We are a national postal operator. Loaded carts are pushed by hand through our sorting centres, which costs staff time and strains backs.
We want tenders for an autonomous tugger robot that fetches, tows and returns these carts by itself.

1. Carts weigh 400 kg loaded and may not be altered. Each is 1.2 m long, with two fixed castors 1 m behind its front. Its frame hangs to 120 mm above the floor.
2. The front of each cart has two upright round bars, 12 to 25 mm thick and 500 to 620 mm apart. They are clear from 350 to 480 mm above the floor, and nothing stands in front of them.
3. Tow at 1 m/s on level floors, and stop with a loaded cart within 1.5 m.
4. Collect a cart left 100 mm off its mark without a second approach, and push carts back into their bays.
5. Take carts round blind right-angled corners in 1.8 m aisles.
6. Hold the cart against a pull of 500 N, also with the power off.
7. Work an 8-hour shift on one charge, towing half the time. Our workshops service 24 V equipment.
8. Length up to 1,150 mm, height up to 1,100 mm, mass up to 130 kg. It must pass 950 mm doors.
9. Floors are dry concrete with dips of 5 mm under one wheel. The air carries paper dust.
10. Comply with ISO 3691-4. A signal light at least 750 mm above the floor must be seen from all sides.
11. Staff must be able to move a stopped robot aside by hand.
12. One person must be able to change the battery without taking covers off or lifting more than 25 kg.
13. Bearings, seals, keys and screws must have published sizes, so that we can tender spares separately.
14. We will buy 100 a year for four years, at no more than €28,000 each.

## Design

**What the cart asks of the tug**

A 400 kg cart needs about 80 N to roll (2% of its weight) and 120 N to gain 0.3 m/s². The working pull is therefore 200 N. The hitch must hold 500 N.

The pull acts at the grippers, 413 mm above the floor, so it tips the tug. The pieces add up to 119 kg and the cables to about 1 kg. I take these 120 kg as evenly spread: 294 N on each wheel.

**Layout: how to reach, hold and turn a cart**

| Choice | Option | Result |
|---|---|---|
| Hold | Drive under the cart and lift | Lost: the battery is 106 mm high, which leaves 14 mm under the frame for tray, lift and floor clearance |
| Hold | Grip the two bars | Chosen: no lifting, carts unchanged |
| Move | Two driven wheels and castors | Lost: cannot shift sideways, so a cart 100 mm off needs a second approach |
| Move | Two steered drive units | Lost: also four motors, but of two kinds, with a steering bearing each |
| Move | Four mecanum wheels | Chosen: sideways motion from four equal drives |
| Turn | Grippers fixed to the chassis | Lost: the nose swings 1.96 m from the cart's fixed castors, in a 1.8 m aisle |
| Turn | Free pivot | Lost: folds up when it pushes a cart into its bay |
| Turn | Driven turret, 100° each way | Chosen: trails in towing, holds in pushing |

The nearest that a cart's front can come to the turret axis is 470 mm, with the arms spread. The chassis and its safety edge stay within 432 mm, so 38 mm remains at any angle.

**Keeping four wheels on the floor**

Four wheels on a rigid frame would leave one hanging over a dip. One axle therefore rocks by 2.4° each way on a 16 mm pin. Two rubber springs steady it: 2 × 45 N/mm × (181 mm)² is about 51 N m per degree. A 5 mm dip twists it 0.6° and takes 63 N off a wheel.

The wheelbase is 496 mm. A 320 N pull takes 320 × 413 / 496 = 266 N off the front axle's 589 N. In pulling, the drives are limited to 320 N up to 60° of turret angle and to 150 N beyond, with the speed falling to 0.3 m/s at 100°, because the pull then tips the tug sideways. In braking and pushing they are limited to 320 N up to 20° and to 230 N beyond.

The floor plate, 4.8 mm thick and closed, is also ballast. At 3 mm and with openings it would weigh 4.5 kg less and leave 283 N on each wheel, of which braking at 20° over a dip takes 282 N.

**Drives, axis by axis**

| Axis | Needs | Has |
|---|---|---|
| Wheel | 260 N, with the tug's own mass, × 0.076 m / 4 = 4.9 N m | 9 N m, 20 peak; coupling 26 |
| Turret | 200 N pushed 0.2 m off centre = 40 N m | 9 × 5 × 0.95 = 42.75 N m, rated 42 |
| Shoulder, holding | 250 N × 0.116 m = 29 N m | 2,000 N × 0.0525 m = 105 N m |
| Claws | Close on the bar and clamp it | 250 N at the crosshead |

The wheel motor turns at 3,470 rpm through 26:1. On a 152 mm wheel that gives 1.06 m/s. Each axle runs in two 6004 bearings 20 mm apart, with the wheel 53 mm outside the outer one. If two wheels carry the whole tug, that bearing sees 589 × 73 / 20 = 2.1 kN. The rollers' side thrust adds 160 × 76 / 20 = 0.6 kN, against about 5 kN static.

The turret uses the same gear motor, on a 24:120 gear pair. A cart that is knocked sideways could break the gearbox, so the large gear is also the disc of a slip clutch. Twelve springs of 120 N, two linings at 74.5 mm radius and a friction of 0.35 slip at 75 N m. That is 16 N m at the gearbox.

**Gripping bars from 12 to 25 mm**

Each arm swings 30° either way, which sets the grippers 489 to 629 mm apart. A parallel link keeps each head pointing at the cart. A screw actuator on a 62 mm lever moves the arm and locks itself.

A V mouth 48 mm wide guides the bar in, and two hooked claws close behind it. The hooks are arcs about their own pivots, so the pull has no lever to open them. An M6 lead screw drives the claws; its 3.4° lead angle locks it without power. Closing takes 3 to 7 s. A screwdriver opens the claws through a slot in the head's floor.

**Materials and processes at 100 a year**

No piece made for this tug needs a hard mould or a press tool.

| Pieces | Material | Process |
|---|---|---|
| Chassis plates, skirts, axle channels | S235 | laser cut, bent, welded, powder coated |
| Deck, turret plate | 6061 | laser cut, tapped; bearing seat milled in the deck |
| Yokes, arm plates | S235, zinc plated | laser cut; yokes drilled, arm plates reamed |
| Covers | ABS, 3 mm; end box 2 mm | vacuum formed, trimmed |
| Axle housings, adapters, turret hub | 6061 | turned |
| Wheel axles, lead screws | 42CrMo4 | turned |
| Turret gear and pinion | C45 | gear laser cut and bored, pinion turned; both hobbed and ground |
| Gripper heads; claws | 6061; 42CrMo4 | milled |
| Crossheads | phosphor bronze | milled |
| Mast foot, beacon housing, sensor blocks | PA12 | printed |

Forming asks for sides that lean 3° off the tool and for generous holes. Aluminium above the chassis weighs a third of what steel would. Wheels, gear motors, actuators, scanners, slewing ring and battery are bought.

**Power, cables and stopping**

Standing load is 128 W. Towing adds 312 W for half the time, and running empty adds 60 W for the rest: 314 W on average. Eight hours take 2.51 kWh of the battery's 2.56 kWh.

The turret's cable runs up through the hub's 64 mm bore and twists with the swing, so no slip ring is needed. Two laser scanners at opposite corners watch the floor, and a safety edge guards the end that leads in towing. After a stop the wheel brakes close and the claws stay shut.

**Building and servicing it**

The frame is welded and coated first. The battery drawer, the rocking axle and four bench-built wheel drives follow, then electronics, deck and covers. The turret, with its arms and bench-wired grippers, goes on last, under its cover and mast. Four screws free either half of the middle cover. The battery runs out sideways on slides once a latch is lifted.

**Check against the brief**

Points 7 and 11 ask for changes that the model below does not have yet, and point 10 for a way to protect people in pushing; it can't be released without them.

1. 400 kg cart, unaltered: met by calculation, 260 N needed with the tug's own 120 kg and 320 N allowed. Beyond 60° of turret angle point 9 leaves 150 N, which rolls cart and tug at 104 N but gains speed more slowly; starting there and the wheels' grip are to be tested.
2. Bars: met, 489 to 629 mm apart, with the gripper heads 398 to 446 mm above the floor. The hooks pass 25.4 mm at most, so thick paint on a 25 mm bar could jam. Do the 25 mm include paint? If not, the claws' 37 mm inner radius must grow.
3. Speed: met up to 60° of turret angle, 1.06 m/s; slower in tighter bends. Stopping: 320 N on 520 kg takes 0.81 m plus reaction; to be tested. With the mass evenly spread, braking with 320 N at 60° would take 303 N off a wheel that carries 294 N, and lift it. Beyond 20° the drives therefore brake and push with 230 N at most: 1.13 m plus reaction.
4. Offset carts and pushing back: to be tested.
5. Corners: the hitch turns 100°; the path in a 1.8 m aisle is to be tested.
6. 500 N hold: to be tested. It would take 416 N of the front axle's 589 N, and from the side it would lift a wheel, so the drives never pull that hard. An outside pull still can: whether three wheels then hold has to be worked out. Even on four, rollers at 45° need a friction of 500 / (1,177 × 0.71) = 0.60; if dusty concrete gives less, the rollers must change. At 120 kg, with about 8 kg of arms and yokes (78 N) swung out by some 330 mm, the tug goes over only at (1,177 × 242 − 78 × 330) / 413 = 627 N.
7. Shift: missed once the battery ages. Eight hours take 2.51 kWh and leave a new battery 2%. It must grow to 125 Ah, of which 80% is still 2.56 kWh. Cells a quarter thicker would make it about 131 mm high and put its top at 172 mm, but the door's opening ends at 154 mm and the latch crosses above it at 155 mm. A taller drawer and another latch have to be worked out; what a shift really takes is to be measured. 24 V: met, with a 25.6 V battery.
8. Length 1,040 mm and width 845 mm with the arms and claws at their worst, height 1,092 mm: met. Mass: estimated at 120 kg, and about 124 kg with the battery that point 7 asks for, to be weighed.
9. Dips: met in straight towing, where the pull, a dip and the arms leave 294 − 133 − 63 − 26 = 72 N on the lightest wheel. With the cart at right angles the working 200 N would take up to 171 N off one wheel, a dip 63 N more, and the arms and yokes, swung out, 78 × 330 / 484 = 53 N more: 287 N of its 294 N. The drives therefore pull with 150 N at most beyond 60°. At right angles 128 + 63 + 53 N then leave 50 N of 294 N. At 60° a 320 N pull takes 170 N, the dip 63 N and the arms 33 N, which leaves only 28 N. That isn't shown until the tug stands on scales with the turret swung out; if they show less, the 320 N must end at a smaller angle. Dust: lip seals and IP54 motors protect the wheel drives; the open lead screws, turret gears and clutch are to be tested in it.
10. ISO 3691-4: to be assessed. In pushing, the cart hides the way ahead from both scanners; how people there are protected must be settled before release. Light: met for the tug alone, its band starts at 1,007 mm; a cart loaded higher than that hides it from behind. A mast 140 mm shorter would lose it behind loads from 867 mm up, and point 8 leaves only 8 mm for a longer one; are any carts loaded higher?
11. Moving by hand: to be tested with charge in the battery, no cart held and the stop button out; a button then asks for the brakes to lift. Missed in every other case: the brakes stay shut. One hand release must lift all four wheel brakes together without power, and spring shut when let go; how it is reached from outside has to be worked out. The push that four 26:1 gearboxes ask is to be measured.
12. Battery: met at 18.5 kg; at 125 Ah about 23 kg, to be weighed. A handle overhangs its plug end by 28 mm, so it must be lifted and then drawn outward.
13. Published sizes: met for wheel bearings, seals, keys and screws. The slewing ring and mecanum wheels are suppliers' catalogue sizes.
14. Price: not costed. One gear motor for five axes, laser-cut sheet, formed covers and bought wheels serve it.

design.py (build123d, millimetres) builds the pieces and their assembly, and ends with product, the parts list, where each made piece names the folder of its shop programs. Its other words: bodies: what moves as one, the first standing still; joins: how the copies of a body hold; joints: a tree, each at 0 in the pose drawn; stops: copies that meet at the end of a range; loops: pins that close a linkage; couples: gears, screws, belts and cables; rolls: how it runs on the floor; springs: their two ends; order: each copy with the way it comes from, and how far; show: about six seconds of the product at work; along: threaded on before the wire is fixed; bends: pressed aside as the other moves; carries: the load of its use; yearly: how many are made in a year; spec: the ratings, loads, sizes and flows of such a product; drives: what moves each axis; tools: tool points with their payload; harnesses: wires and cables with their ends, holds and runs, cut to length. Part 1 of 5:

FILE: design.py
"""Autonomous tugger robot: a mecanum base, a motor-driven turret and two gripper arms.

x runs across the robot, the cart end is -y, and the origin lies on the floor under the mast.
"""
import functools
import math
from collections import defaultdict

from build123d import *


# ---------------------------------------------------------------- stock and standards
T1, T2, T2H, T3, T5, T6, T8, T10 = 1.21, 1.9, 2.28, 3.04, 4.76, 6.35, 7.94, 9.53  # sheet and plate gauges
CLEAR = {2: 2.4, 3: 3.4, 4: 4.5, 5: 5.5, 6: 6.6, 8: 9}  # ISO 273 clearance holes
PITCH = {2: 0.4, 3: 0.5, 4: 0.7, 5: 0.8, 6: 1, 8: 1.25}  # ISO 261 coarse threads
CLINCH = {3: (4.2, 6.3, 1.5), 4: (5.4, 7.9, 2)}  # self-clinching nuts: hole, body, height
LEAD = 0.5  # lead-in chamfer
DRILL_POINT = 0.3  # the length of a drill's point, in diameters
SIDES = (-1, 1)
ON = (Align.CENTER, Align.CENTER, Align.MIN)
UNDER = (Align.CENTER, Align.CENTER, Align.MAX)

# ---------------------------------------------------------------- covers
WALL, EDGE_R, RUN_ON = 3, 7, 20  # formed wall, the radius between two facets, and what is trimmed off
BAND_DRAFT = 3  # the upright bands lean in so that they leave the tool
COVER_PLAN = [(63, 404), (228, 351), (262, 315), (276, 281)]  # one quarter, at the rim
COVER_Z, COVER_CREASE, COVER_TOP, COVER_INSET = 213, 247, 328, 44
DRUM_R, DRUM_BLEND = 263, 20
LAMP_X, LAMP_Z, LAMP_W, LAMP_H = 166, 230, 104, 15
PANEL_Y, PANEL_Z, PANEL_W, PANEL_H = 207, 285, 114, 56
GRILLE_Y, GRILLE_Z, GRILLE_RADII, GRILLE_SLOT = -177, 290, (5, 9, 13, 17), 2.2
CAMERA_Z, CAMERA_L, CAMERA_W, CAMERA_DEEP, CAMERA_SLOT = 277, 106, 20, 22, 30
BOX_PLAN = [(218, 184), (218, 256), (202, 288), (54, 338)]
BOX_TOP, BOX_R, BOX_WALL, BOX_SCREW = 372, 268, 2, (130, 274)
HOOD_R, HOOD_FACETS = 276, 16  # the turret's back is half of a regular polygon
HOOD_NOSE = [(56, -397), (238, -340), (HOOD_R, -275)]
HOOD_Z, HOOD_CREASE, HOOD_TOP, HOOD_INSET = 395, 422, 498, 39
WINDOW_AT, WINDOW_ANGLE, WINDOW_W, WINDOW_TOP, WINDOW_DEEP = (180, -345), 25, 167, 452, 26
HOOD_SCREW_X, HOOD_SCREW_Z = 78, 409
CUT_R, WINDOW_R = 2.5, 10  # corners of routed openings
LAMP_CUTTER, LAMP_CUTTER_OFF, LAMP_CUTTER_RUN = 40, 6.5, 67.5  # a disc cutter opens the lamp windows from outside, and bevels their ends
SEAM, SEAM_SCREW_X, SEAM_SCREW_Z = 0.6, 14, (230, 294)  # the middle cover's halves meet at the camera's slot and at the far end
COVER_SCREWS, BOX_NOTCH = [(47, -288), (30, 346)], [(138, 269), (138, 300), (86, 324)]
DOOR_TAB, DOOR_TAB_NUT = (62, 22), -20

# ---------------------------------------------------------------- chassis
HALF_W, CHASSIS_R, SEAM_X = 273, 65, 215
CHASSIS_PLAN = [(68, 398), (HALF_W, 332)]
SKIRT_Z, TOP_Z, ARCH_R = 52, 185, 90
CEILING = TOP_Z - T5
FLOOR_Z, DOOR_W, DOOR_TOP = 37, 290, 153
LATCH_AT, LATCH_D, GRIP_L, KNUCKLE_L, KNOB = (-260, 18), 11, 52, 16, (8.5, 5)  # the battery drawer's latch, on the ledge above its door
GRIP_LIP, GRIP_LIP_T, GRIP_LIP_Z, GRIP_BLEND = 14, 2.5, -2, 3.3
BOLT_D, BOLT_L, BOLT_SEAT, BOLT_POINT, KNUCKLE_SPIGOT = 6, 46, 6, 2, (6, 12)
LATCH_LIFT, LATCH_PIN, LATCH_PIN_L = 10, 2, 12  # a pin through each bolt meets the top plate and keeps the latch captive
BOLT_SPAN, LATCH_PIN_Z = GRIP_L + KNUCKLE_L, -T5 - LATCH_LIFT - LATCH_PIN / 2
TRAY_Z, TRAY_END, TRAY_WALL, FINGER_SLOT, LUG, HATCH_SCREW_Z = 38.5, 228, 80, (22, 90), (40, 20), (65, 127)
SLIDE_X, SLIDE_Z, SLIDE_L, SLIDE_H, SLIDE_T, SLIDE_SCREWS, TRAY_SCREWS = -16, 64, 500, 45, 12.7, (-250, -85, 85), (-160, 0, 210)  # the tray's telescopic slides
NOSE_SCREWS = [(-170, 345), (-45, 380), (45, 380), (170, 345)]
POST, POST_D = (203, 130), 20
CHANNEL_W, CHANNEL_Z, CHANNEL_TOP = 86, 33, 140
ROCK_Z, ROCK, PIVOT_L, PIVOT_BORE, SHIM_T = 122, 2.4, 94, 18, 1.5
BUFFER_Y, BUFFER, BUFFER_SQUEEZE = -22, (25, 30), 2.5  # rubber springs on the rocking axle, 45 N/mm each
END_TOP, END_HALF = CEILING - BUFFER[1] + BUFFER_SQUEEZE - T8, CHANNEL_W / 2 + 5
HORN_W, HORN_TOP = 5, 172.5  # a horn on each axle end meets the top plate at full rock, and spares the rubber
GROMMETS = [(x, y) for y in (-248, 248) for x in (-72, 72)] + [(208, 26), (208, -22), (0, 248), (-130, 248)]
BAY_WALL_PLAN, BAY_WALL_H = [(151, 206), (217, 140), (232, 60)], 38
CONTACT_Z, CONTACT_SCREW = 110, (50, 20)  # dock contacts
NOSE_CAMERA_Z, EDGE_Z, EDGE_X, EDGE_SECTION, EDGE_LEAD_X = 156, 54, 195, (25, 24), -40  # low camera and safety edge of the far end

# ---------------------------------------------------------------- wheels
WHEEL_R, WHEEL_X, WHEEL_Y = 76, 242, 248
ROLLERS, ROLLER_R, ROLLER_ANGLE, ROLLER_AXLE_D = 10, 13, 45, 7.95
ROLLER_AT = WHEEL_R - ROLLER_R
ROLLER_GAP, ROLLER_L, ROLLER_RIM, TREAD_L, TREAD_END = 65, 64.4, 15, 61, 9.6
STAR_GAP, STAR_R, TAB_R, TAB_ROOT = 62, 3.2, 5.5, 51.5
HUB_D, SPIGOT_D, SPIGOT_L, RECESS_D, RECESS, STAR_PCD, STAR_SCREWS = 92, 66, 3, 58, 14, 80, 5
HUB_END = STAR_GAP / 2 + SPIGOT_L
WAIST_D, WAIST_L = 44, 30
# Stations of a wheel drive, from the robot's middle plane outward
BRAKE_X, MOTOR_X, GEARBOX_X, HOUSING_X, COUPLING_X, BEARING_X, FLANGE_X, COLLAR_X, MOUTH_X = 7, 31, 69, 121, 125, 163, 185, 195, 205
COUPLING_L, HOUSING_D, FLANGE_D, FLANGE_PCD, GEARBOX_PCD, WHEEL_RATIO = 34, 70, 92, 81, 40, 26
COUPLING_D, GEARBOX_PILOT, ADAPTER_D, ADAPTER_L, ADAPTER_SINK = 30, 32, 60, 14, 9.56
CLAMP_L, CLAMP_SCREW, SLIDER, THRUST_T, LEAD_NOTCH = 14, (3, -9.5), 20, 2, (28, 45)
KEY_X = (133, 150.5, 232)  # keys of the gearbox, the axle's stub and the hub
KEY_FIT = 0.02  # P9 seats

# ---------------------------------------------------------------- deck and turret
DECK_Z = COVER_TOP - WALL
DECK_UNDER = DECK_Z - T8
RING_R, RING_SCREW = 257, (215, 41)
SPACER_R, SPACER_W, SPACER_T, SPACER_PLAY = 227, 16, 3.42, 1.5  # the deck ring's metal seat
RING_Z = DECK_Z + SPACER_T
SEAT_D, SEAT_DEEP = 224, 0.5  # the slewing ring's milled seat
SLEW_Z = DECK_Z - SEAT_DEEP
GUARD_R, GUARD_FLAT, GUARD_H = 185, 12, 51
HANDLE_X, HANDLE_Y, HANDLE_D, HANDLE_R, HANDLE_ROOT = 308, 112, 12, 18, 200
HANDLE_SCREWS = [(204, 90), (228, 90)]
SLEW_D, SLEW_OD, SLEW_H, SLEW_RACE, SLEW_IN, SLEW_OUT, SLEW_SCREWS = 90, 210, 25, 147.5, 112, 187, 12
MODULE, GEAR_TEETH, PINION_TEETH, BACKLASH = 2, 120, 24, 0.15
PINION_X, PINION_Z, PINION_HUB, PINION_L = -MODULE * (GEAR_TEETH + PINION_TEETH) / 2, 349, 20, 28.5  # the turret plate has room to flex over the pinion
CUP_D, CUP_BORE, CUP_H, CUP_NECK, CUP_WEB, CUP_PCD, DOWEL_D = 77, 53, 35.5, 60, 6, 68, 5  # the turret motor's cup
PINION_BEARING, PINION_BEARING_Z, GEARBOX_Z = (40, 52, 7), 361, PINION_Z - (COUPLING_X - HOUSING_X)
PINION_JOURNAL, PINION_SEAT = PINION_BEARING[0] + 0.015, (9, PINION_BEARING_Z + PINION_BEARING[2] - PINION_Z)  # 40 m5, ground after hardening
DOWEL_SEAT = DOWEL_D - 0.02  # an undersize dowel reamer: the m6 dowels are 0.01 to 0.03 tight
TURRET_Z, TURRET_SWING = 388, 100
STOP_R, STOP_ANGLE, PEG_D, PEG_L, ENCODER_Z = 155, 110, 20, 38, 304
HUB_Z, PLATE_UNDER, HUB_NECK, HUB_SINK = SLEW_Z + SLEW_H, TURRET_Z - T8, 130, 9
HUB_H = PLATE_UNDER - HUB_Z
# The gear is the disc of a slip clutch: 12 springs of 120 N, two linings at R74.5 and a friction of 0.35 give 75 N m
CLUTCH_D, CLUTCH_PCD, LINING_T, GEAR_T, CLUTCH_SPRINGS, POCKET_D, POCKET_DEEP = 166, 149, 1.5, 9.2, 12, 12, 10.5
SPRING_WIRE, SPRING_D, SPRING_COILS, SPRING_FREE, SPRING_FITTED = 1.6, 11.6, 3.5, 18.5, 12.2
KEYWAY_W, KEYWAY_DEEP, TANG_PLAY = 8, 8, 0.6  # two keyways in the hub's neck take the pressure ring's tangs
GEAR_PLAY = 0.15  # the steel gear stays free on the aluminium hub when both are warm
GEAR_Z = PLATE_UNDER - LINING_T - GEAR_T
PRESSURE_Z = GEAR_Z - LINING_T - T3
POCKET_Z = PRESSURE_Z - SPRING_FITTED
HUB_FLANGE = POCKET_Z + POCKET_DEEP - HUB_Z
BRIDGE_X, BRIDGE_W, BRIDGE_SCREW = 63, 56, (93, 16)
BRIDGE_HOLE = 24  # wider than the mast foot's bore, which keeps the beacon's cable off its edge

# ---------------------------------------------------------------- arms, drawn for the -x side about the shoulder
SHOULDER, WRIST, SWING = (198, -364), (-94, -70), 30
ARM_GAP, YOKE_GAP, YOKE_W, YOKE_ANGLE = 33, 41.4, 48, 35
ARM_Z = TURRET_Z + T5 + YOKE_GAP / 2
ARM_PLAN = [(-199, -76), (-203, -96), (-145, -96), (-135, -85), (-88, -84), (-59, -66), (-9, -44), (28, 0), (6, 26), (-16, 30), (-25, 66), (-50, 61), (-48, 18)]
ARM_RADII = [3, 3, 3, 5, 10, 10, 20, 20, 15, 8, 11, 11, 10]
ARM_WINDOW = [(-102, -35), (-85, -43), (-20, -18), (-24, -5), (-50, -4)]
BUMPER_PLAN, BUMPER_SCREWS = [(-198, -76), (-202, -95), (-150, -95), (-147, -72), (-172, -62)], [(-194, -88), (-155, -88)]
BUMPER_HOLES = (-188, -158)
TIE_HOLES, SPARE_HOLES = [(-26, -42), (-66, -60), (-130, -71)], [(-139, -69), (-149, -67), (-149, -78)]
LEVER, CRANK, ACTUATOR_L, EYE_H, SPACER_L = 62, 28, 255, 16, 8.4
PIN_D, PIN_SPIGOT, TONGUE, BLOCK_SCREWS, LINK_PIN, LINK_PIN_L, LINK_BUSH = 11.97, 8, 9.6, (54, 96), 8, 15, (10, 4.5)
PIN_WASHER = (5.3, 10, 1)  # it spans the hole of an arm pin's spigot
LINK_Z = (LINK_PIN_L - T5) / 2  # midway between the tongue and the shoulder screw's head

# ---------------------------------------------------------------- gripper, drawn for the -x arm about its wrist
HEAD_W, HEAD_H, HEAD_BACK, MOUTH, THROAT = 56, 30.8, 18, 48, (-2, -92)  # the V seats a 25 tube midway between the claws' pivots
JAW_L, RIB_END = {-1: 133, 1: 124}, {-1: 88, 1: 75}  # the outer jaw is the longer one
HEAD_WINDOWS = [(27, 62), (71, 89)]  # the second is in the outer side only
RIBS, RIB_PITCH, RIB_W, RIB_DEEP, RIB_CUTTER, MOUTH_RIB_L = 6, 3.8, 1.5, 0.4, 40, 16
LID_SCREWS = [(23, -22.5), (23, -66.5)]
CLAW_X, CLAW_Y, CLAW_R, CLAW_W, CLAW_T, CLAW_OPEN, CLAW_REACH, STROKE = 22.5, -106, 37, 4.5, 7.9, 30, 42, 28  # for cart bars of 12 to 25
CLAW_CRANK, CLAW_ARM, CLAW_SLOT_X, CLAW_SLOT = 5, 10, 25.5, (8, 4.1)
CLAW_PIN, CLAW_PIN_BODY, CLAW_BOSS, CLAW_PLAY, TIGHT, SLIP = 5, 6, 8, 0.3, 0.02, 0.1  # a pin is tight in the floor, and its other holes are reamed one size up
# The release lever on the outer side: its blade, knee and tail, then its heel and its boss
PADDLE_AT, PADDLE_Z, PADDLE_H, PADDLE_X, PADDLE_PRESS = (-21.5, -38), -2, 14, -30, 3.5
PADDLE_PLAN = [(PADDLE_X, -48), (PADDLE_X, -87), (-34, -87), (-34, -54), (-40, -37), (-29, -34), (-28, -HEAD_WINDOWS[0][0]), (-24.5, -HEAD_WINDOWS[0][0]), (-16.5, -36), (-18, -43)]
PADDLE_RADII = [4, 1, 1, 4, 1, 3.5, 1, 1, 4, 4]
PADDLE_PIN, PADDLE_SEAT, PADDLE_SWITCH_AT = 4, 8, (-23, -80)
RETURN_WIRE, RETURN_D, RETURN_COILS, RETURN_FREE, RETURN_HOLE, RETURN_SEATS = 0.5, 4.5, 6, 13.5, 4.8, (7, 1.5)  # its spring, between holes in the head's post and in the blade
RETURN_Y, RETURN_SINK = LID_SCREWS[1][1], DRILL_POINT * (RETURN_HOLE - RETURN_D)
RETURN_ENDS = (RETURN_SEATS[0] + RETURN_SINK - HEAD_W / 2, PADDLE_X - RETURN_SEATS[1] - RETURN_SINK)
PIN_OPEN = CLAW_Y + CLAW_CRANK / math.cos(math.radians(CLAW_OPEN)) + CLAW_X * math.tan(math.radians(CLAW_OPEN))
HEAD_ROOM = HEAD_H / 2 - T3
# The claw drive: a gear motor, and beside it an M6 lead screw in a bronze crosshead whose fins run in floor and lid
HEAD_POCKET, FIN_W, FIN_Y, FIN_PLAY, DRIVE_TAB = 35, 4, (-37, -57), 0.18, 12
CLAW_MOTOR, CLAW_MOTOR_AT, CLAW_MOTOR_PILOT, CLAW_MOTOR_PCD, CLAW_MOTOR_SHAFT, SHAFT_FLAT = (16, 51), (9, -4), 8, 13, 3, 1
CLAW_MODULE, CLAW_TEETH, CLAW_BACKLASH, CLAW_GEAR_T, CLAW_GEAR_HUB = 0.5, (18, 38), 0.04, 4, 2.1
SCREW_X = CLAW_MOTOR_AT[0] - math.sqrt((CLAW_MODULE * sum(CLAW_TEETH) / 2) ** 2 - CLAW_MOTOR_AT[1] ** 2)
SCREW_JOURNAL, SCREW_SEAT, SCREW_BUSH, SCREW_COLLAR, SCREW_L = 4, 3, (5.5, 4.2, 9), 2, 36.5
CROSSHEAD_W, CROSSHEAD_Y, CROSSHEAD_WINDOW, NOSE_W, NOSE_T = 9.6, (-33.2, -74.5), (-51, -70.5, 14), 9, 8.2
CROSSHEAD_H = 2 * HEAD_ROOM - 0.3
CLAW_SWITCH, CLAW_SWITCH_Y, WRIST_PLUG_Z = (7.4, 23, 8), -61, 7.5
SENSOR_W, SENSOR_H, SENSOR_SEAT, SENSOR_FROM, SENSOR_TO, SENSOR_SCREWS = 48, 17, 13, 35, 95, [(10, -56), (10, -83)]

# ---------------------------------------------------------------- mast
FOOT_D, FOOT_H, BOSS_D, BOSS_H, FOOT_PCD = 182, 16, 56, 40, 42
STOP_AT, BUTTON_AT = (0, 64), (49, 44)
FOOT_SLEEVE, FOOT_SLEEVE_FLANGE = 8, (11.5, 1.5)  # the screws clamp these sleeves, not the plastics
MAST_D, MAST_WALL, MAST_Z, BEACON_Z, BEACON_SOCKET = 22, 2, HOOD_TOP + 4, 972, 22
BEACON_D, BEACON_CONE, BAND_Z, BAND_H, DOME_Z, BEACON_H = 92, 21, 35, 37, 98, 120
LED_BOARD_D, LED_BOARD_Z, LED_POST_X, LED_POST_L = 76, 40, 20, 50

# ---------------------------------------------------------------- electrics: centre, size and screw pattern of each unit
BAY_Z, BAY, BAY_CORNER, BAY_SCREW, FLANGE_T, BOARD_T, STANDOFF = TOP_Z + T5, (370, 404), 42, (175, 154), 4, 1.6, 8
BATTERY_AT, BATTERY, BATTERY_SCREW, BATTERY_FOOT = (-18, 0), (436, 250, 106), (190, 118), 5
BATTERY_PLUG, BATTERY_PLUG_Z, DRAWER_SOCKET, DRAWER_SOCKET_SCREW = (90, 24, 14), 82, (116, 44, 26), 50
POLES, POLE_PITCH, POLE_D = 4, 20, 6
SERVO_AT, TURRET_SERVO_AT, SERVO, SERVO_SCREW = (80, 168), (-118, 100), (84, 56, 24), 48
CHOPPER_Y, CHOPPER, CHOPPER_SCREW = -167, (44, 40, 30), 27
COMPUTER_AT, COMPUTER, COMPUTER_SCREW = (-122, -72), (96, 104, 36), 54
CONVERTER_AT, CONVERTER, CONVERTER_SCREW = (-123, 26), (96, 64, 34), 54
SAFETY_AT, SAFETY, SAFETY_SCREW = (12, 82), (84, 70, 30), 48
CONTACTORS_AT, CONTACTOR, CONTACTOR_SCREW = [(135, 52), (135, 108)], (52, 42, 44), 32
RADIO_AT, RADIO, RADIO_SCREW = (0, 305), (136, 30, 28), 74
BASE_BOARD_AT, BASE_BOARD = (63, -68), (230, 124)
TURRET_BOARD_AT, TURRET_BOARD = (0, 160), (190, 100)
SCANNER_AT, SCANNER, SCANNER_TOP, SCANNER_SCREW, BRACKET_SCREW = (200, 275), 80, 258, (28, 24), (25, -67)
SCANNER_WELL, JACK_SCREW, JACK_GAP = 70, (28, 14), 2  # the scanner dips into the top plate, and four set screws level its plane, 200 high
STAND_Y, STAND_W, STAND_TOP = -298, 70, 268
PANEL_SCREW, PANEL_FIXINGS = (51, 21), [(-203, 184), (-203, 240)]
PANEL_NUTS = {8: (0.75, 10, 2), 12: (1, 14, 2), 16: (1, 19, 2.5), 22: (1, 25, 3)}  # pitch, hexagon, thickness
# Controls on the side panel: place, barrel, head diameter, head height, depth
CONTROLS = {"Service socket": ((-22, -3), 16, 20, 7, 20), "Power button": ((13, -3), 22, 25, 4, 28),
            "Status lamp": ((36, 10), 8, 10, 3, 20), "Release button": ((39, -7), 12, 14, 4, 20)}


# ---------------------------------------------------------------- sketching helpers
def polar(r, angle, about=(0, 0)):
    return about[0] + r * math.cos(math.radians(angle)), about[1] + r * math.sin(math.radians(angle))


def circle_of(d, count, start=0):
    return [polar(d / 2, start + 360 * k / count) for k in range(count)]


def pair(x, y):
    return [(-x, y), (x, y)]


def four(x, y, about=(0, 0)):
    return [(about[0] + i * x, about[1] + j * y) for j in SIDES for i in SIDES]


def mirrored(half):
    """A whole outline from its +x half."""
    return [*half, *[(-x, y) for x, y in reversed(half)]]


def quartered(quarter):
    """A whole outline from its +x, +y quarter."""
    return mirrored([*[(x, -y) for x, y in quarter], *reversed(quarter)])


def inset(points, by, closed=True):
    """An anticlockwise polygon with every side moved inward; of an open line, its inner corners."""
    moved, points = [], points[-1:] + points + points[:1] if closed else points
    for a, b, c in zip(points, points[1:], points[2:]):
        m, n = (Vector(p[1] - q[1], q[0] - p[0]).normalized() for p, q in ((a, b), (b, c)))
        moved.append(tuple(Vector(b) + (m + n) * (by / (1 + m.dot(n))))[:2])
    return moved


def outline(points, radius=0):
    """A polygon as a face, with one radius for all corners or one for each."""
    face = Face(Wire.make_polygon(points))
    for point, r in zip(points, radius if isinstance(radius, list) else [radius] * len(points)):
        if r:
            face = face.fillet_2d(r, [face.vertices().sort_by_distance((*point, 0))[0]])
    return face if face.normal_at().Z > 0 else -face


def strip(points, t, radius):
    """The section of a bent sheet: it lies to the left of the points, and every bend has this inside radius."""
    ways = [(Vector(b) - Vector(a)).normalized() for a, b in zip(points, points[1:])]
    ends = [tuple(Vector(p) + Vector(-w.Y, w.X) * t)[:2] for p, w in ((points[0], ways[0]), (points[-1], ways[-1]))]
    left = [a.cross(b).Z > 0 for a, b in zip(ways, ways[1:])]
    other = [ends[0], *inset(points, t, closed=False), ends[1]]
    return outline(points + other[::-1], [0, *[radius + t * k for k in left], 0, 0, *[radius + t * (not k) for k in reversed(left)], 0])


def lathe(*corners):
    """The half section of a turned piece from corners (diameter, z) or (diameter, z, chamfer)."""
    spots, points = [Vector(c[0] / 2, c[1]) for c in corners], []
    for k, (corner, p) in enumerate(zip(corners, spots)):
        points += [p + (q - p).normalized() * corner[2] for q in (spots[k - 1], spots[(k + 1) % len(spots)])] if len(corner) > 2 else [p]
    return Face(Wire.make_polygon([(p.X, 0, p.Y) for p in points]))


def rim_of(part, d, z):
    """The circular edge of a turned piece at this diameter and height."""
    return part.edges().filter_by(GeomType.CIRCLE).sort_by_distance((0, d / 2, z))[0]


def level(z, up=1):
    return Plane((0, 0, z), (1, 0, 0), (0, 0, up))


def holes(d, points, plane=Plane.XY):
    """Through holes in the piece being built."""
    with Locations(plane), Locations(*points):
        Hole(d / 2, 2000)


def tapped(d, depth, points, z, up=1):
    """Blind tapped holes in the face at z that looks up or down; the tap drill goes two pitches further."""
    with Locations(*[Plane((x, y, z), z_dir=(0, 0, up)) for x, y in points]):
        Cylinder(d / 2, depth, align=UNDER, mode=Mode.SUBTRACT)
        Cylinder(round(d - PITCH[d], 1) / 2, depth + 2 * PITCH[d], align=UNDER, mode=Mode.SUBTRACT)


def blind(d, depth, *planes):
    """Drilled holes that end in the drill's point."""
    with Locations(*planes):
        Hole(d / 2, depth)
        with Locations((0, 0, -depth)):
            Cone(0.1, d / 2, DRILL_POINT * (d - 0.2), align=UNDER, mode=Mode.SUBTRACT)


def countersunk(d, points, z, up=1):
    """Holes for ISO 10642 screws."""
    with Locations(*[Plane((x, y, z), z_dir=(0, 0, up)) for x, y in points]):
        CounterSinkHole(CLEAR[d] / 2, 1.12 * d, counter_sink_angle=90)


def gear_face(teeth, module=MODULE, backlash=BACKLASH):
    """A 20 degree involute spur gear with a tooth on +x."""
    pitch, pressure = module * teeth / 2, math.radians(20)
    base, root = pitch * math.cos(pressure), pitch - 1.25 * module

    def flank(r, k, side):
        roll = math.acos(min(base / r, 1))
        half = (math.pi * module / 2 - backlash) / (2 * pitch) + math.tan(pressure) - pressure - math.tan(roll) + roll
        return polar(r, 360 * k / teeth + side * math.degrees(half))

    edges = []
    for k in range(teeth):
        for side in SIDES:
            edges.append(Edge.make_three_point_arc(*[flank(r, k, side) for r in (max(base, root), pitch, pitch + module)]))
            if base > root:
                edges.append(Edge.make_line(flank(root, k, side), flank(base, k, side)))
        edges += [Edge.make_line(flank(pitch + module, k, -1), flank(pitch + module, k, 1)), Edge.make_line(flank(root, k, 1), flank(root, k + 1, -1))]
    return Face(Wire.combine(edges)[0])


def frustum(plan, *levels):
    """A faceted solid through levels (z, inset from the plan)."""
    rings = [[(x, y, z) for x, y in inset(plan, by)] for z, by in levels]
    facets = [[a[k - 1], a[k], b[k], b[k - 1]] for a, b in zip(rings, rings[1:]) for k in range(len(plan))]
    return Solid(Shell([Face(Wire.make_polygon(f)) for f in (rings[0][::-1], *facets, rings[-1])]))


def band_inset(height):
    return height * math.tan(math.radians(BAND_DRAFT))


def facet_plane(a, b, x, z, rim_z):
    """The plane of a cover's band between plan corners a and b, with its origin at x, z and its normal outward."""
    along = (Vector(b) - Vector(a)).normalized()
    out = Vector(along.Y, -along.X)
    origin = Vector(a) + along * ((x - a[0]) / along.X) - out * band_inset(z - rim_z) + Vector(0, 0, z)
    return Plane(origin, along, out + Vector(0, 0, band_inset(1)))


def slope_plane(out, along, z):
    """The plane of the middle cover's leaning side that looks toward `out`."""
    low, out = band_inset(COVER_CREASE - COVER_Z), Vector(out)
    lean = (COVER_INSET - low) / (COVER_TOP - COVER_CREASE)
    rim = COVER_PLAN[-1][0] if out.X else COVER_PLAN[0][1]
    origin = out * (rim - low - lean * (z - COVER_CREASE)) + Vector(0, along, z)
    return Plane(origin, Vector(-out.Y, out.X), out + Vector(0, 0, lean))


COVER_RIM = quartered(COVER_PLAN)
HOOD_RIM = mirrored(HOOD_NOSE + circle_of(2 * HOOD_R / math.cos(math.pi / HOOD_FACETS), HOOD_FACETS, 180 / HOOD_FACETS)[:HOOD_FACETS // 4])
PANEL_PLANE = slope_plane((-1, 0), PANEL_Y, PANEL_Z)
GRILLE_PLANE = slope_plane((-1, 0), GRILLE_Y, GRILLE_Z)
CAMERA_PLANE = slope_plane((0, -1), 0, CAMERA_Z)
LAMP_PLANES = [facet_plane(*COVER_RIM[-2:], -LAMP_X, LAMP_Z, COVER_Z), facet_plane(*COVER_RIM[:2], LAMP_X, LAMP_Z, COVER_Z)]
LAMP_CUTS = [Plane(p.offset(-WALL / 2).origin, p.x_dir, (p.z_dir.X, p.z_dir.Y, 0)) for p in LAMP_PLANES]
HOOD_SCREW_PLANES = [facet_plane(*HOOD_RIM[-2:], -HOOD_SCREW_X, HOOD_SCREW_Z, HOOD_Z), facet_plane(*HOOD_RIM[:2], HOOD_SCREW_X, HOOD_SCREW_Z, HOOD_Z),
                     facet_plane(*HOOD_RIM[6:8], 0, HOOD_SCREW_Z, HOOD_Z)]  # the third, at the back
HOOD_BRACKETS = [Plane((p.origin.X, p.origin.Y, TURRET_Z), p.x_dir, (0, 0, 1)).location for p in HOOD_SCREW_PLANES]
HOOD_BRACKET_SCREW = (0, 23)
SEAM_SLOPE = slope_plane((0, 1), 0, SEAM_SCREW_Z[1])
SEAM_SEATS = [Plane((SEAM_SCREW_X, COVER_PLAN[0][1] - band_inset(SEAM_SCREW_Z[0] - COVER_Z), SEAM_SCREW_Z[0]), (-1, 0, 0), (0, 1, band_inset(1))),
              Plane(SEAM_SLOPE.origin + Vector(SEAM_SCREW_X, 0), (-1, 0, 0), SEAM_SLOPE.z_dir)]
COVER_FIXINGS = [p for screw in COVER_SCREWS for p in pair(*screw)]
NOSE_CAMERA = Plane((0, CHASSIS_PLAN[0][1] - CAMERA_DEEP - 2, NOSE_CAMERA_Z), (0, 0, 1), (0, 1, 0))
DRIVE_FACE = Plane.XZ.offset(HEAD_WINDOWS[0][0] + T3)  # the front of a gripper's drive plate
CLAW_MOTOR_SCREWS, CLAW_MOTOR_TURN = circle_of(CLAW_MOTOR_PCD, 2), 45
# The scanners stand at opposite corners: each sees one side and one end, and the bay lies in its blind quarter.
SCANNER_PLACES = {end: Pos(end * SCANNER_AT[0], end * SCANNER_AT[1]) * Rot(0, 0, 45 - 90 * end) for end in SIDES}
STAND_PLACE = Pos(0, STAND_Y) * Rot(0, 0, 180)
CHASSIS_RIM = quartered(CHASSIS_PLAN)
BOLTS = [(LATCH_AT[0], LATCH_AT[1] + s * BOLT_SPAN / 2) for s in SIDES]
BUFFERS = pair(FLANGE_X - T8 / 2, BUFFER_Y)
DECK_SCREWS = four(*RING_SCREW) + four(*RING_SCREW[::-1])
HANDLE_FIXINGS = [p for screw in HANDLE_SCREWS for p in four(*screw)]
CUP_SCREWS, CUP_DOWELS, READER_SCREWS = circle_of(CUP_PCD, 4, 45), circle_of(CUP_PCD, 2, 90), pair(8, 94)
DECK_DOWELS = circle_of(SLEW_OD + DOWEL_D + 0.06, 3) + [(PINION_X + x, y) for x, y in CUP_DOWELS]  # reamed in one jig: they fix the gears' centres
HUB_SCREWS, HUB_DOWEL = circle_of(SLEW_IN, 2, 15), (0, SLEW_IN / 2)
SPRING_POCKETS = circle_of(CLUTCH_PCD, CLUTCH_SPRINGS, 15)
TURRET_SCREWS = [p for k, p in enumerate(circle_of(SLEW_IN, SLEW_SCREWS, 15)) if k % (SLEW_SCREWS // 2)]
STOPS = [polar(STOP_R, s * STOP_ANGLE) for s in SIDES]
GUARD_LUGS = [Rot(0, 0, angle) * Pos(GUARD_R - T1 - LUG[0] / 2, 0, DECK_Z) for angle in (-90, 0, 90)]
HATCH_SCREWS = [p for z in HATCH_SCREW_Z for p in pair(DOOR_W / 2 + 1 - LUG[1] / 2, z)]
ADAPTER_SCREWS = [Plane((*polar(HOUSING_D / 2, angle), HOUSING_X + ADAPTER_L / 2), z_dir=polar(1, angle)) for angle in range(0, 360, 90)]
EYE, ANCHOR = polar(LEVER, YOKE_ANGLE + 90), polar(CRANK, YOKE_ANGLE + 90)
HEEL = polar(ACTUATOR_L, YOKE_ANGLE, EYE)


def on_turret(point, side):
    """Where a point drawn about the -x shoulder lies on either side."""
    return side * (SHOULDER[0] - point[0]), SHOULDER[1] + point[1]


HEELS = [on_turret(HEEL, s) for s in SIDES]
YOKE_SCREWS = [on_turret(polar(r, YOKE_ANGLE), s) for s in SIDES for r in BLOCK_SCREWS]


def unit_screws(at, x):
    return [(at[0] + s * x, at[1]) for s in SIDES]


def board_screws(size, at=(0, 0)):
    """Four corners, and the middles of the long edges."""
    x, y = size[0] / 2 - 5, size[1] / 2 - 5
    return four(x, y, at) + [(at[0] + s * x * (x < y), at[1] + s * y * (y < x)) for s in SIDES]


# Connectors of the boards, J1 onward: plug, place, turn and the nets from pin 1
CAN, STOP_LOOPS = "CANH CANL GND", "STOP1_OUT STOP1_IN STOP2_OUT STOP2_IN"  # the pair, and its screen
TURRET_NETS = f"VARM GND VARM GND +24V {STOP_LOOPS} HELD1 RESET HELD2 {CAN}"
BASE_PLUGS = {"power": ("XT90", (20, 46), 0, "GND VDRIVE"),
              **{f"drive {k}": ("Mini-Fit 2x6", (58, 22 * row), 180, f"VMOTOR{k} VMOTOR{k} GND GND VAUX SS1 STO1 STO2 {CAN}") for k, row in enumerate((-1, -2, 1, 2, 0), 1)},
              "chopper": ("Mini-Fit 2x2", (20, -48), 0, "VCHOPPER VCHOPPER GND GND"),
              "battery": ("Mini-Fit 2x4", (-14, 44), 0, f"VLOGIC GND ON_A ON_B {CAN}"),
              "computer": ("Micro-Fit 2x3", (-96, -16), 90, f"VCOMPUTER GND {CAN}"),
              "safety": ("Micro-Fit 2x11", (-77, 46), 0, f"VSAFETY GND VSCAN {STOP_LOOPS} RELEASE1 RESET RELEASE2 SS1 STO1 STO2 HELD1 PRECHARGE HELD2 ARMS1 ARMS_OFF ARMS2 {CAN}"),
              "turret": ("Micro-Fit 2x8", (-96, 18), 0, TURRET_NETS),
              "encoder": ("JST XH 5", (-41, 46), 0, f"+24V GND {CAN}"),
              "panel": ("Micro-Fit 2x4", (-60, 18), 0, "ON_A ON_B +24V STATUS +24V RELEASE1 +24V RELEASE2"),
              "cover": ("JST XH 6", (-88, -42), 0, "+24V LAMP1 +24V LAMP2 +24V SOUNDER"),
              "converter": ("Mini-Fit 2x2", (8, 26), 0, "VLOGIC VREGULATED GND GND")}
GRIPPER_NETS = "CLAW{0}_A CLAW{0}_B +3V3 STROKE{0} GND VSENSOR GND BAR{0} HELD{0}"
TURRET_PLUGS = {"base": ("Micro-Fit 2x8", (0, -30), 0, TURRET_NETS),
                **{f"arm {k}": ("Micro-Fit 2x7", at, 0, f"ARM{k}_A ARM{k}_B +3V3 ANGLE{k} GND " + GRIPPER_NETS.format(k)) for k, at in enumerate(pair(68, -34), 1)},
                "buttons": ("Micro-Fit 2x4", (-32, -34), 0, f"{STOP_LOOPS} +24V RESET GO GND"),
                "beacon": ("JST XH 4", (32, -34), 0, "+24V RED GREEN BLUE")}
BEACON_PLUGS = {"mast": ("JST XH 4", (0, 0), 0, TURRET_PLUGS["beacon"][3])}
# The mouth of each kind of socket, and the sockets of the bought units
MOUTHS = {"RJ45": (13.9, 13.4), "USB-C": (9, 3.4), "JST XH 2": (7.7, 6.1),
          **{f"Mini-Fit 2x{n}": (4.2 * n + 1.6, 10) for n in (2, 3, 6)}, **{f"Micro-Fit 2x{n}": (3 * n + 1.3, 7.3) for n in (1, 3, 4, 5, 6, 11)}}
SOCKETS = {"Servo drive": {"bus": ("Mini-Fit 2x6", (0, -16)), "motor": ("Mini-Fit 2x3", (-12, 10)), "encoder": ("Micro-Fit 2x4", (12, 4))},
           "Computer": {"bus": ("Micro-Fit 2x3", (30, -20)), "rear scanner": ("RJ45", (-26, 0)), "camera": ("USB-C", (0, -34)), "front scanner": ("RJ45", (32, 6)), "radio": ("RJ45", (28, 34)),
                        "service": ("RJ45", (-36, 22)), "low camera": ("USB-C", (4, 14))},
           "Safety controller": {"board": ("Micro-Fit 2x11", (-20, -16)), "front scanner": ("Micro-Fit 2x6", (20, 24)), "rear scanner": ("Micro-Fit 2x6", (-22, 22)),
                                 "contactors": ("Micro-Fit 2x4", (26, 2)), "edge": ("Micro-Fit 2x1", (-1, 24))},
           "Brake chopper": {"bus": ("Mini-Fit 2x2", (0, 0))}, "Converter": {"bus": ("Mini-Fit 2x2", (36, -16))},
           "Radio": {"network": ("RJ45", (-52, 0))}, "Lamp": {"supply": ("JST XH 2", (0, 0))}, "Sounder": {"supply": ("JST XH 2", (0, 0))}}
SHROUD, SCANNER_SOCKET, CAMERA_SOCKET, ACTUATOR_SOCKET = 2, (12, -24), (-CAMERA_W / 2, 14, 6), (30, 52, 0)
TIE_POST, TIE_BAR, MOTOR_TIE = (8, 0), (-8, 440), (78, 212)
BAY_BARS = {"rear": (29, -137), "right": (84, 80), "middle": (20, 30), "left": (-58, 36), "scanner": (-62, -130), "panel": (-156, 146)}


# ---------------------------------------------------------------- the skin
def faceted(plan, rim, crease, top, top_inset, wall):
    """The body of a faceted cover, `wall` under its outer face. It runs on below the rim and above the top."""
    low = band_inset(crease - rim)
    lean = (top_inset - low) / (top - crease)
    band, slope = wall / math.cos(math.radians(BAND_DRAFT)), wall * math.hypot(1, lean)
    knee = crease - (slope - band) / (lean - band_inset(1))
    return frustum(plan, (rim - RUN_ON, band - band_inset(RUN_ON)), (knee, band + band_inset(knee - rim)), (top + RUN_ON, top_inset + slope + lean * RUN_ON))


def topped(body, top, wall):
    """A faceted body cut off at its top, with the creases and the top's edge rounded."""
    body = body.split(level(top - wall), Keep.BOTTOM)
    foot, *_, crown = body.edges().group_by(Axis.Z)
    return body.fillet(EDGE_R - wall, [e for e in body.edges() if e in crown or e.geom_type == GeomType.LINE and e not in foot])


@functools.cache
def cover_body(wall):
    height = COVER_TOP - COVER_CREASE
    with BuildPart() as body:
        add(faceted(COVER_RIM, COVER_Z, COVER_CREASE, COVER_TOP, COVER_INSET, wall))
        with Locations((0, 0, COVER_CREASE)):
            Cone(DRUM_R - wall + band_inset(height), DRUM_R - wall - band_inset(RUN_ON), height + RUN_ON, align=ON, rotation=(0, 0, 90))
        fillet([e for e in body.edges() if e.geom_type not in (GeomType.LINE, GeomType.CIRCLE)], DRUM_BLEND + wall)
    return topped(body.part.solid(), COVER_TOP, wall)


@functools.cache
def hood_body(wall):
    return topped(faceted(HOOD_RIM, HOOD_Z, HOOD_CREASE, HOOD_TOP, HOOD_INSET, wall), HOOD_TOP, wall)


def grille_slots():
    """Rings of slots between four spokes."""
    with BuildSketch() as grille:
        for r in GRILLE_RADII:
            web = math.degrees((GRILLE_SLOT + 2) / r)
            for start in range(45, 405, 90):
                SlotArc(Edge.make_circle(r, start_angle=start + web / 2, end_angle=start + 90 - web / 2), GRILLE_SLOT)
        Circle(GRILLE_SLOT * 0.8)
    return grille.sketch


def camera_slot():
    """It runs down through the rim, where it flares."""
    top, half = CAMERA_L / 2 + 2, CAMERA_SLOT / 2
    return outline(mirrored([(half + 14, -90), (half + 14, -66), (half + 2, -60), (half, -36), (half - 2, top)]), [0, WINDOW_R, 6, 0, 12, 12, 0, 6, WINDOW_R, 0])


def spacer_outline(play=0):
    """A disc with a finger under each handle's foot."""
    with BuildSketch() as plan:
        Circle(SPACER_R + play)
        with GridLocations(0, 2 * HANDLE_SCREWS[1][1], 1, 2):
            SlotCenterToCenter(2 * HANDLE_SCREWS[1][0], SPACER_W + 2 * play)
    return plan.sketch


def cover_top_openings():
    """But for the screw holes they are open toward the seam, so that each half draws off sideways"""
    bore = spacer_outline(SPACER_PLAY)
    with BuildSketch() as openings:
        add(bore)
        add(outline(mirrored(BOX_NOTCH), 4))
        with Locations(*COVER_FIXINGS):
            Circle(CLEAR[6] / 2)  # wide, for the scatter of forming
    return openings.sketch


def roof_openings():
    with BuildSketch() as openings:
        Circle(9)
        with Locations(STOP_AT, *pair(*BUTTON_AT)):
            Circle(15)
        with Locations(*circle_of(FOOT_PCD, 4, 45)):
            Circle(FOOT_SLEEVE / 2 + 0.5)
    return openings.sketch


def arm_window(side):
    """An arm's window in the turret cover, as a face square to the corner that it opens."""
    plane = Plane((side * WINDOW_AT[0], WINDOW_AT[1], WINDOW_TOP), polar(1, side * WINDOW_ANGLE), polar(1, side * WINDOW_ANGLE - 90))
    return plane, outline(mirrored([(WINDOW_W / 2, -WINDOW_W), (WINDOW_W / 2, 0)]), WINDOW_R)


def cover_half(side):
    """Its top lies on the deck, with its inner edge loose under the deck ring."""
    outer, inner, openings = cover_body(0), cover_body(WALL), cover_top_openings()
    lamp = LAMP_CUTS[side > 0].offset(LAMP_CUTTER_OFF)
    with BuildPart() as half:
        add(outer)
        add(inner, mode=Mode.SUBTRACT)
        split(bisect_by=level(COVER_Z))
        extrude(level(COVER_TOP) * openings, WALL + 1, both=True, mode=Mode.SUBTRACT)
        extrude(CAMERA_PLANE * camera_slot(), CAMERA_DEEP, both=True, mode=Mode.SUBTRACT)
        with BuildSketch(Plane(lamp.origin, lamp.x_dir, (0, 0, 1))):
            SlotCenterToCenter(LAMP_CUTTER_RUN, LAMP_CUTTER)
        extrude(amount=LAMP_H / 2, both=True, mode=Mode.SUBTRACT)
        split(bisect_by=Plane((side * SEAM / 2, 0, 0), z_dir=(side, 0, 0)))
    return half.part


def make_middle_cover():
    half, slots = cover_half(-1), grille_slots()
    with BuildPart() as cover:
        add(half)
        with BuildSketch(PANEL_PLANE):
            RectangleRounded(PANEL_W, PANEL_H, CUT_R)
        with BuildSketch(GRILLE_PLANE):
            add(slots)
        extrude(amount=WALL + 1, both=True, mode=Mode.SUBTRACT)
    return cover.part


def make_service_cover():  # the +x half, over the fuses and the contactors
    half = cover_half(1)
    with BuildPart() as cover:
        add(half)
        with Locations(*SEAM_SEATS):
            Hole(CLEAR[5] / 2, 2 * WALL)
    return cover.part


def make_door_tab():  # bonded behind the middle cover's seam
    with BuildPart() as tab:
        with BuildSketch(), Locations((-DOOR_TAB_NUT, 0)):
            RectangleRounded(*DOOR_TAB, 3)
        extrude(amount=T2)
        holes(CLINCH[4][0], [(0, 0)])
    return tab.part


def make_turret_cover():
    outer, inner, openings = hood_body(0), hood_body(WALL), roof_openings()
    with BuildPart() as cover:
        add(outer)
        add(inner, mode=Mode.SUBTRACT)
        split(bisect_by=level(HOOD_Z))
        with BuildSketch(level(HOOD_TOP)):
            add(openings)
        with BuildSketch(*HOOD_SCREW_PLANES):
            Circle(CLEAR[4] / 2)
        extrude(amount=WALL + 1, both=True, mode=Mode.SUBTRACT)
        for plane, window in map(arm_window, SIDES):
            extrude(plane * window, WINDOW_DEEP, both=True, mode=Mode.SUBTRACT)
    return cover.part


@functools.cache
def box_body(wall):
    """The end box, `wall` under its outer face; its hollow side follows the deck ring."""
    low, high = -10, BOX_TOP - COVER_TOP - wall
    with BuildPart() as body:
        add(frustum(mirrored(BOX_PLAN), (low, wall + band_inset(low)), (high, wall + band_inset(high))))
        with Locations((0, 0, low)):
            Cone(BOX_R + wall + band_inset(low), BOX_R + wall + band_inset(high), high - low, align=ON, mode=Mode.SUBTRACT)
        fillet([e for e in body.edges() if low + 1 < e.center().Z < high - 1], 8 - wall)
        fillet(body.edges().group_by(Axis.Z)[-1], 5 - wall)
    return body.part


def make_end_box():
    outer, inner = box_body(0), box_body(BOX_WALL)
    with BuildPart() as box:
        add(outer)
        add(inner, mode=Mode.SUBTRACT)
        split(bisect_by=level(0.5))
        holes(CLEAR[4], pair(*BOX_SCREW))
    return box.part

def make_lamp_window():
    with BuildPart() as window:
        with BuildSketch():
            RectangleRounded(LAMP_W - 0.4, LAMP_H - 0.4, LEAD)
        extrude(amount=WALL)
    return window.part


# ---------------------------------------------------------------- chassis
def chassis_face(by):
    return outline(inset(CHASSIS_RIM, by), [r - by for r in (2 * T2, CHASSIS_R, CHASSIS_R, 2 * T2) * 2])


def on_nose(x, by=0):
    """The point at x on the chassis's slanted facet."""
    (x1, y1), (x0, y0) = inset(CHASSIS_RIM, by)[2:4]
    return x, y0 + (y1 - y0) * (x - x0) / (x1 - x0)


def bracket_screws(place):
    return [tuple((place * Pos(p)).position)[:2] for p in pair(*BRACKET_SCREW)]


def make_top_plate():
    with BuildPart() as plate:
        with BuildSketch():
            add(chassis_face(T2))
            RectangleRounded(BAY[0] - 14, DOOR_W - 10, 15, mode=Mode.SUBTRACT)  # under the electronics plate
        extrude(amount=T5)
        holes(CLEAR[BOLT_D], BOLTS)
        holes(40, GROMMETS)
        holes(12.2, four(*POST))
        holes(CLEAR[5], [(x, s * y) for x, y in NOSE_SCREWS for s in SIDES])
        holes(SCANNER_WELL, [tuple(place.position)[:2] for place in SCANNER_PLACES.values()])
        holes(4, four(*BAY_SCREW) + four(*MOTOR_TIE) + [p for place in (*SCANNER_PLACES.values(), STAND_PLACE) for p in bracket_screws(place)])
    return plate.part


def make_bay_wall():  # two close the scanner gap round the electronics
    run = [(0, BAY_WALL_PLAN[0][1]), *BAY_WALL_PLAN]
    with BuildPart() as wall:
        extrude(strip([*[(x, -y) for x, y in run], *reversed(run)], T1, 2 * T1), BAY_WALL_H)
    return wall.part


def make_bulkhead():
    with BuildPart() as bulkhead:
        with BuildSketch():
            Rectangle(2 * (HALF_W - T2), CEILING - FLOOR_Z)
            with GridLocations(170, 0, 3, 1):
                RectangleRounded(130, 80, 25, mode=Mode.SUBTRACT)
        extrude(amount=T3)
        holes(CLEAR[4], [(x, SLIDE_Z - (CEILING + FLOOR_Z) / 2) for x in SLIDE_SCREWS])
    return bulkhead.part


def make_floor_plate():  # thick and closed, as ballast
    with BuildPart() as floor:
        with BuildSketch():
            RectangleRounded(2 * HALF_W - 4, DOOR_W + 20, 3)
            with Locations((-HALF_W, 0)):
                RectangleRounded(80, FINGER_SLOT[1] + 20, 8, mode=Mode.SUBTRACT)  # under the tray's handhold
        extrude(amount=T5)
    return floor.part


def make_side_skirt():
    seam, corner = on_nose(SEAM_X + 0.5), CHASSIS_PLAN[1]
    with BuildLine(level(SKIRT_Z)) as run:
        FilletPolyline((seam[0], -seam[1]), (corner[0], -corner[1]), corner, seam, radius=CHASSIS_R)
    with BuildPart() as openings:
        with BuildSketch(Plane.YZ):
            with Locations(*pair(WHEEL_Y, 0)):
                SlotCenterToCenter(2 * WHEEL_R, 2 * ARCH_R, rotation=90)
            RectangleRounded(DOOR_W + 2, 2 * (DOOR_TOP + 1), 1)
        extrude(amount=2 * HALF_W)
    face = Shell.extrude(run.wire(), (0, 0, TOP_Z - SKIRT_Z)) - openings.part
    with BuildPart() as skirt:
        add(Solid.thicken(face, -T2 * face.faces().sort_by(Axis.X)[-1].normal_at().X))
    return skirt.part


def make_nose_panel():
    with BuildPart() as panel:
        extrude(level(SKIRT_Z) * strip(mirrored([on_nose(SEAM_X - 0.5), CHASSIS_PLAN[0]]), T2, T2), TOP_Z - SKIRT_Z)
    return panel.part


def make_dock_panel():  # the nose panel of the far end
    blank = make_nose_panel()
    with BuildPart() as panel:
        add(blank)
        holes(40, [(0, CONTACT_Z)], Plane.XZ)
        holes(CLEAR[4], four(*CONTACT_SCREW, (0, CONTACT_Z)), Plane.XZ)
        holes(14, [(EDGE_LEAD_X, EDGE_Z + EDGE_SECTION[1] / 2)], Plane.XZ)
        with BuildSketch(NOSE_CAMERA):
            SlotOverall(CAMERA_L + 2, CAMERA_W + 2, rotation=90)
        extrude(amount=2 * CAMERA_DEEP, mode=Mode.SUBTRACT)
    return panel.part


def make_camera_plate():  # it hangs from the far end's rib, behind the low camera
    with BuildPart() as plate:
        extrude(outline([(-CAMERA_W / 2, -30), (CEILING - T5 - NOSE_CAMERA_Z, -30), (CEILING - T5 - NOSE_CAMERA_Z, 50), (-CAMERA_W / 2, 50)], [3, 0, 0, 3]), T3)
        holes(CLEAR[3], CAMERA_SCREWS)
    return plate.part


def make_nose_rib():
    end, knee = on_nose(SEAM_X - 20, T2), inset(CHASSIS_RIM, T2)[3]
    with BuildPart() as rib:
        extrude(outline(mirrored([(knee[0], knee[1] - 32), (end[0], end[1] - 32), end, knee]), [5, 3, 0, T2, T2, 0, 3, 5]), T5)
        holes(5, NOSE_SCREWS)
    return rib.part


def make_hanger():
    with BuildPart() as hanger:
        extrude(outline(mirrored([(28, -24), (48, CEILING - ROCK_Z)]), [10, 0, 0, 10]), T8)
        holes(16, [(0, 0)])
        extrude(outline(mirrored([(20, 21), (26, CEILING - ROCK_Z - 10)]), 6), T8, mode=Mode.SUBTRACT)
    return hanger.part


def make_axle_cheek():  # two are welded into a channel
    half = CHANNEL_W / 2
    with BuildPart() as cheek:
        extrude(Plane.YZ * strip([(-half, CHANNEL_TOP), (-half, CHANNEL_Z), (0, CHANNEL_Z)], T3, T3), FLANGE_X - T8, both=True)
        holes(25.2, [(0, ROCK_Z)], Plane.XZ)
        with BuildSketch(Plane.XZ), Locations(*pair(115, 86)):
            RectangleRounded(86, 56, 20)  # air for the motors
        extrude(amount=half, mode=Mode.SUBTRACT)
        holes(12, pair(150, -half / 2))  # drains
    return cheek.part


def make_axle_end():
    top, horn = END_TOP - WHEEL_R, HORN_TOP - WHEEL_R
    with BuildPart() as plate:
        extrude(outline([*pair(END_HALF, -47), (END_HALF, top), (HORN_W - END_HALF, top), (HORN_W - END_HALF, horn), (-END_HALF, horn)], [4, 4, 4, 0.8, 1, 1]), T8)
        holes(HOUSING_D + 0.3, [(0, 0)])
        extrude(outline(mirrored([(LEAD_NOTCH[0] / 2, 0), (LEAD_NOTCH[0] / 2, LEAD_NOTCH[1])]), 5), T8, mode=Mode.SUBTRACT)  # the motor's leads pass here as the drive goes in
        holes(5, circle_of(FLANGE_PCD, 4, 45))
    return plate.part


def make_pivot_tube(allowance=0):
    half, bore, mouth = PIVOT_L / 2, PIVOT_BORE - allowance, LEAD + allowance / 2
    with BuildPart() as tube:
        revolve(lathe((bore, -half, mouth), (25, -half, LEAD), (25, half, LEAD), (bore, half, mouth)), Axis.Z)
    return tube.part


HANGER_Y = PIVOT_L / 2 + 1.1 + SHIM_T  # inner faces of the rocking axle's hangers; the shims are picked to suit the welded gap
PIVOT_GRIP = 2 * (HANGER_Y + T8) + 0.2


def make_pivot_pin():  # groove for a DIN 471 circlip
    with BuildPart() as pin:
        revolve(lathe((0, -4), (22, -4, LEAD), (22, 0), (15.96, 0), (15.96, PIVOT_GRIP), (15.2, PIVOT_GRIP), (15.2, PIVOT_GRIP + 1.1), (15.96, PIVOT_GRIP + 1.1),
                      (15.96, PIVOT_GRIP + 5, 1), (0, PIVOT_GRIP + 5)), Axis.Z)
    return pin.part


def make_deck_post(allowance=0):  # the four tops are milled level after welding
    height = DECK_UNDER - TOP_Z + allowance
    with BuildPart() as post:
        revolve(lathe((0, -4), (12, -4, LEAD), (12, 0), (POST_D, 0), (POST_D, height, LEAD + allowance), (0, height)), Axis.Z)
        tapped(8, 18 + allowance, [(0, 0)], height)
    return post.part


def make_battery_tray():
    """A drawer: its upturned end is the door in the -x side."""
    lip, toe, half = HALF_W - 30, HALF_W - 15, DOOR_W / 2 + 1 - SLIDE_T
    start = FINGER_SLOT[0] - toe
    with BuildPart() as tray:
        extrude(Plane.XZ * strip([(-lip, DOOR_TOP), (-HALF_W, DOOR_TOP), (-HALF_W, TRAY_Z), (-toe, TRAY_Z)], T2H, T2H), DOOR_W / 2, both=True)
        extrude(level(TRAY_Z) * outline([(-toe, 10 - half), (start, 10 - half), (start, half - 10), (-toe, half - 10)]), T2H)
        extrude(Plane.YZ.offset(start) * strip([(-half, TRAY_WALL), (-half, TRAY_Z), (half, TRAY_Z), (half, TRAY_WALL)], T2H, T2H), TRAY_END - start)
        with BuildSketch(level(TRAY_Z)):
            with Locations((FINGER_SLOT[0] / 2 - toe + 1, 0)):
                RectangleRounded(*FINGER_SLOT, 8)  # a handhold, reached from under the door
            with Locations(BATTERY_AT), GridLocations(200, 0, 2, 1):
                RectangleRounded(176, 170, 20)
        extrude(amount=T2H, mode=Mode.SUBTRACT)
        holes(CLEAR[4], [(x, SLIDE_Z) for x in TRAY_SCREWS], Plane.XZ)
        with Locations(level(DOOR_TOP)), Locations(*BOLTS):
            Hole(BOLT_D / 2 + 0.5, 5)
    return tray.part


def make_tray_stop():  # the tray runs home against it, and it carries the battery's socket
    half = DRAWER_SOCKET[0] / 2 + 4
    with BuildPart() as stop:
        extrude(outline(mirrored([(half, FLOOR_Z), (half, BATTERY_PLUG_Z + 14)]), [0, 5, 5, 0]), T5)
        holes(CLEAR[5], pair(DRAWER_SOCKET_SCREW, BATTERY_PLUG_Z))
    return stop.part


def make_latch_keeper():  # it guides the latch's bolts just above the tray's lip
    with BuildPart() as keeper:
        with BuildSketch():
            RectangleRounded(2 * (HALF_W - T2 + LATCH_AT[0]), BOLT_SPAN + 24, 3)
        extrude(amount=T5)
        with GridLocations(0, BOLT_SPAN, 1, 2):
            Hole(BOLT_D / 2 + 0.5)
    return keeper.part


def make_plug_hatch():  # in the +x side, over the battery's socket
    with BuildPart() as hatch:
        extrude(outline(mirrored([(DOOR_W / 2, FLOOR_Z + 1), (DOOR_W / 2, DOOR_TOP)]), 3), T2H)
        holes(CLEAR[5], HATCH_SCREWS)
    return hatch.part


def make_weld_lug():
    with BuildPart() as lug:
        with BuildSketch():
            RectangleRounded(*LUG, 3)
        extrude(amount=T8)
        holes(5, [(0, 0)])
    return lug.part


def make_latch_grip():
    """The latch's middle, along z. A finger lifts it by the lip, which stands out over the ledge."""
    with BuildPart() as grip:
        with BuildSketch() as section:
            Circle(LATCH_D / 2)
            with Locations((-GRIP_LIP / 2, GRIP_LIP_Z + GRIP_LIP_T / 2)):
                RectangleRounded(GRIP_LIP, GRIP_LIP_T, 1)
            fillet(section.vertices().sort_by_distance((-LATCH_D / 2, 0, 0))[:2], GRIP_BLEND)
        extrude(amount=GRIP_L / 2, both=True)
        holes(KNUCKLE_SPIGOT[0], [(0, 0)])
    return grip.part


def make_latch_knuckle(drilled=True):
    """One at each end of the grip; each carries a bolt."""
    spigot, reach, end = KNUCKLE_SPIGOT[0] + 0.03, KNUCKLE_SPIGOT[1], KNUCKLE_L + KNOB[1]
    with BuildPart() as knuckle:
        revolve(lathe((0, -reach), (spigot, -reach, LEAD), (spigot, 0), (LATCH_D, 0, 0.8), (LATCH_D, KNUCKLE_L, 0.8), (KNOB[0], KNUCKLE_L), (KNOB[0], end, 1.5), (0, end)), Axis.Z)
        if drilled:
            blind(BOLT_D + SLIP, BOLT_SEAT, Plane((0, -LATCH_D / 2, KNUCKLE_L / 2), z_dir=(0, -1, 0)))
    return knuckle.part


def make_latch_bolt(drilled=True):  # it drops through the top plate, at z = 0, and the keeper into the tray's lip
    with BuildPart() as bolt:
        revolve(lathe((0, BOLT_SEAT - BOLT_L), (BOLT_D, BOLT_SEAT - BOLT_L, BOLT_POINT), (BOLT_D, BOLT_SEAT, 0.3), (0, BOLT_SEAT)), Axis.Z)
        if drilled:
            holes(LATCH_PIN, [(0, LATCH_PIN_Z)], Plane.YZ)
    return bolt.part


# ---------------------------------------------------------------- wheels and their drives
def sleeve(bore, d, length, lead=0.3):
    """A turned ring that stands on z = 0."""
    with BuildPart() as ring:
        revolve(lathe((bore, 0, lead), (d, 0, lead), (d, length, lead), (bore, length, lead)), Axis.Z)
    return ring.part


CAP_H = 7


def make_hub_cap():
    with BuildPart() as cap:
        revolve(lathe((CLEAR[8], 0), (50, 0, LEAD), (50, 4.5), (24, CAP_H), (17.92, CAP_H), (CLEAR[8], CAP_H - 4.46)), Axis.Z)
    return cap.part
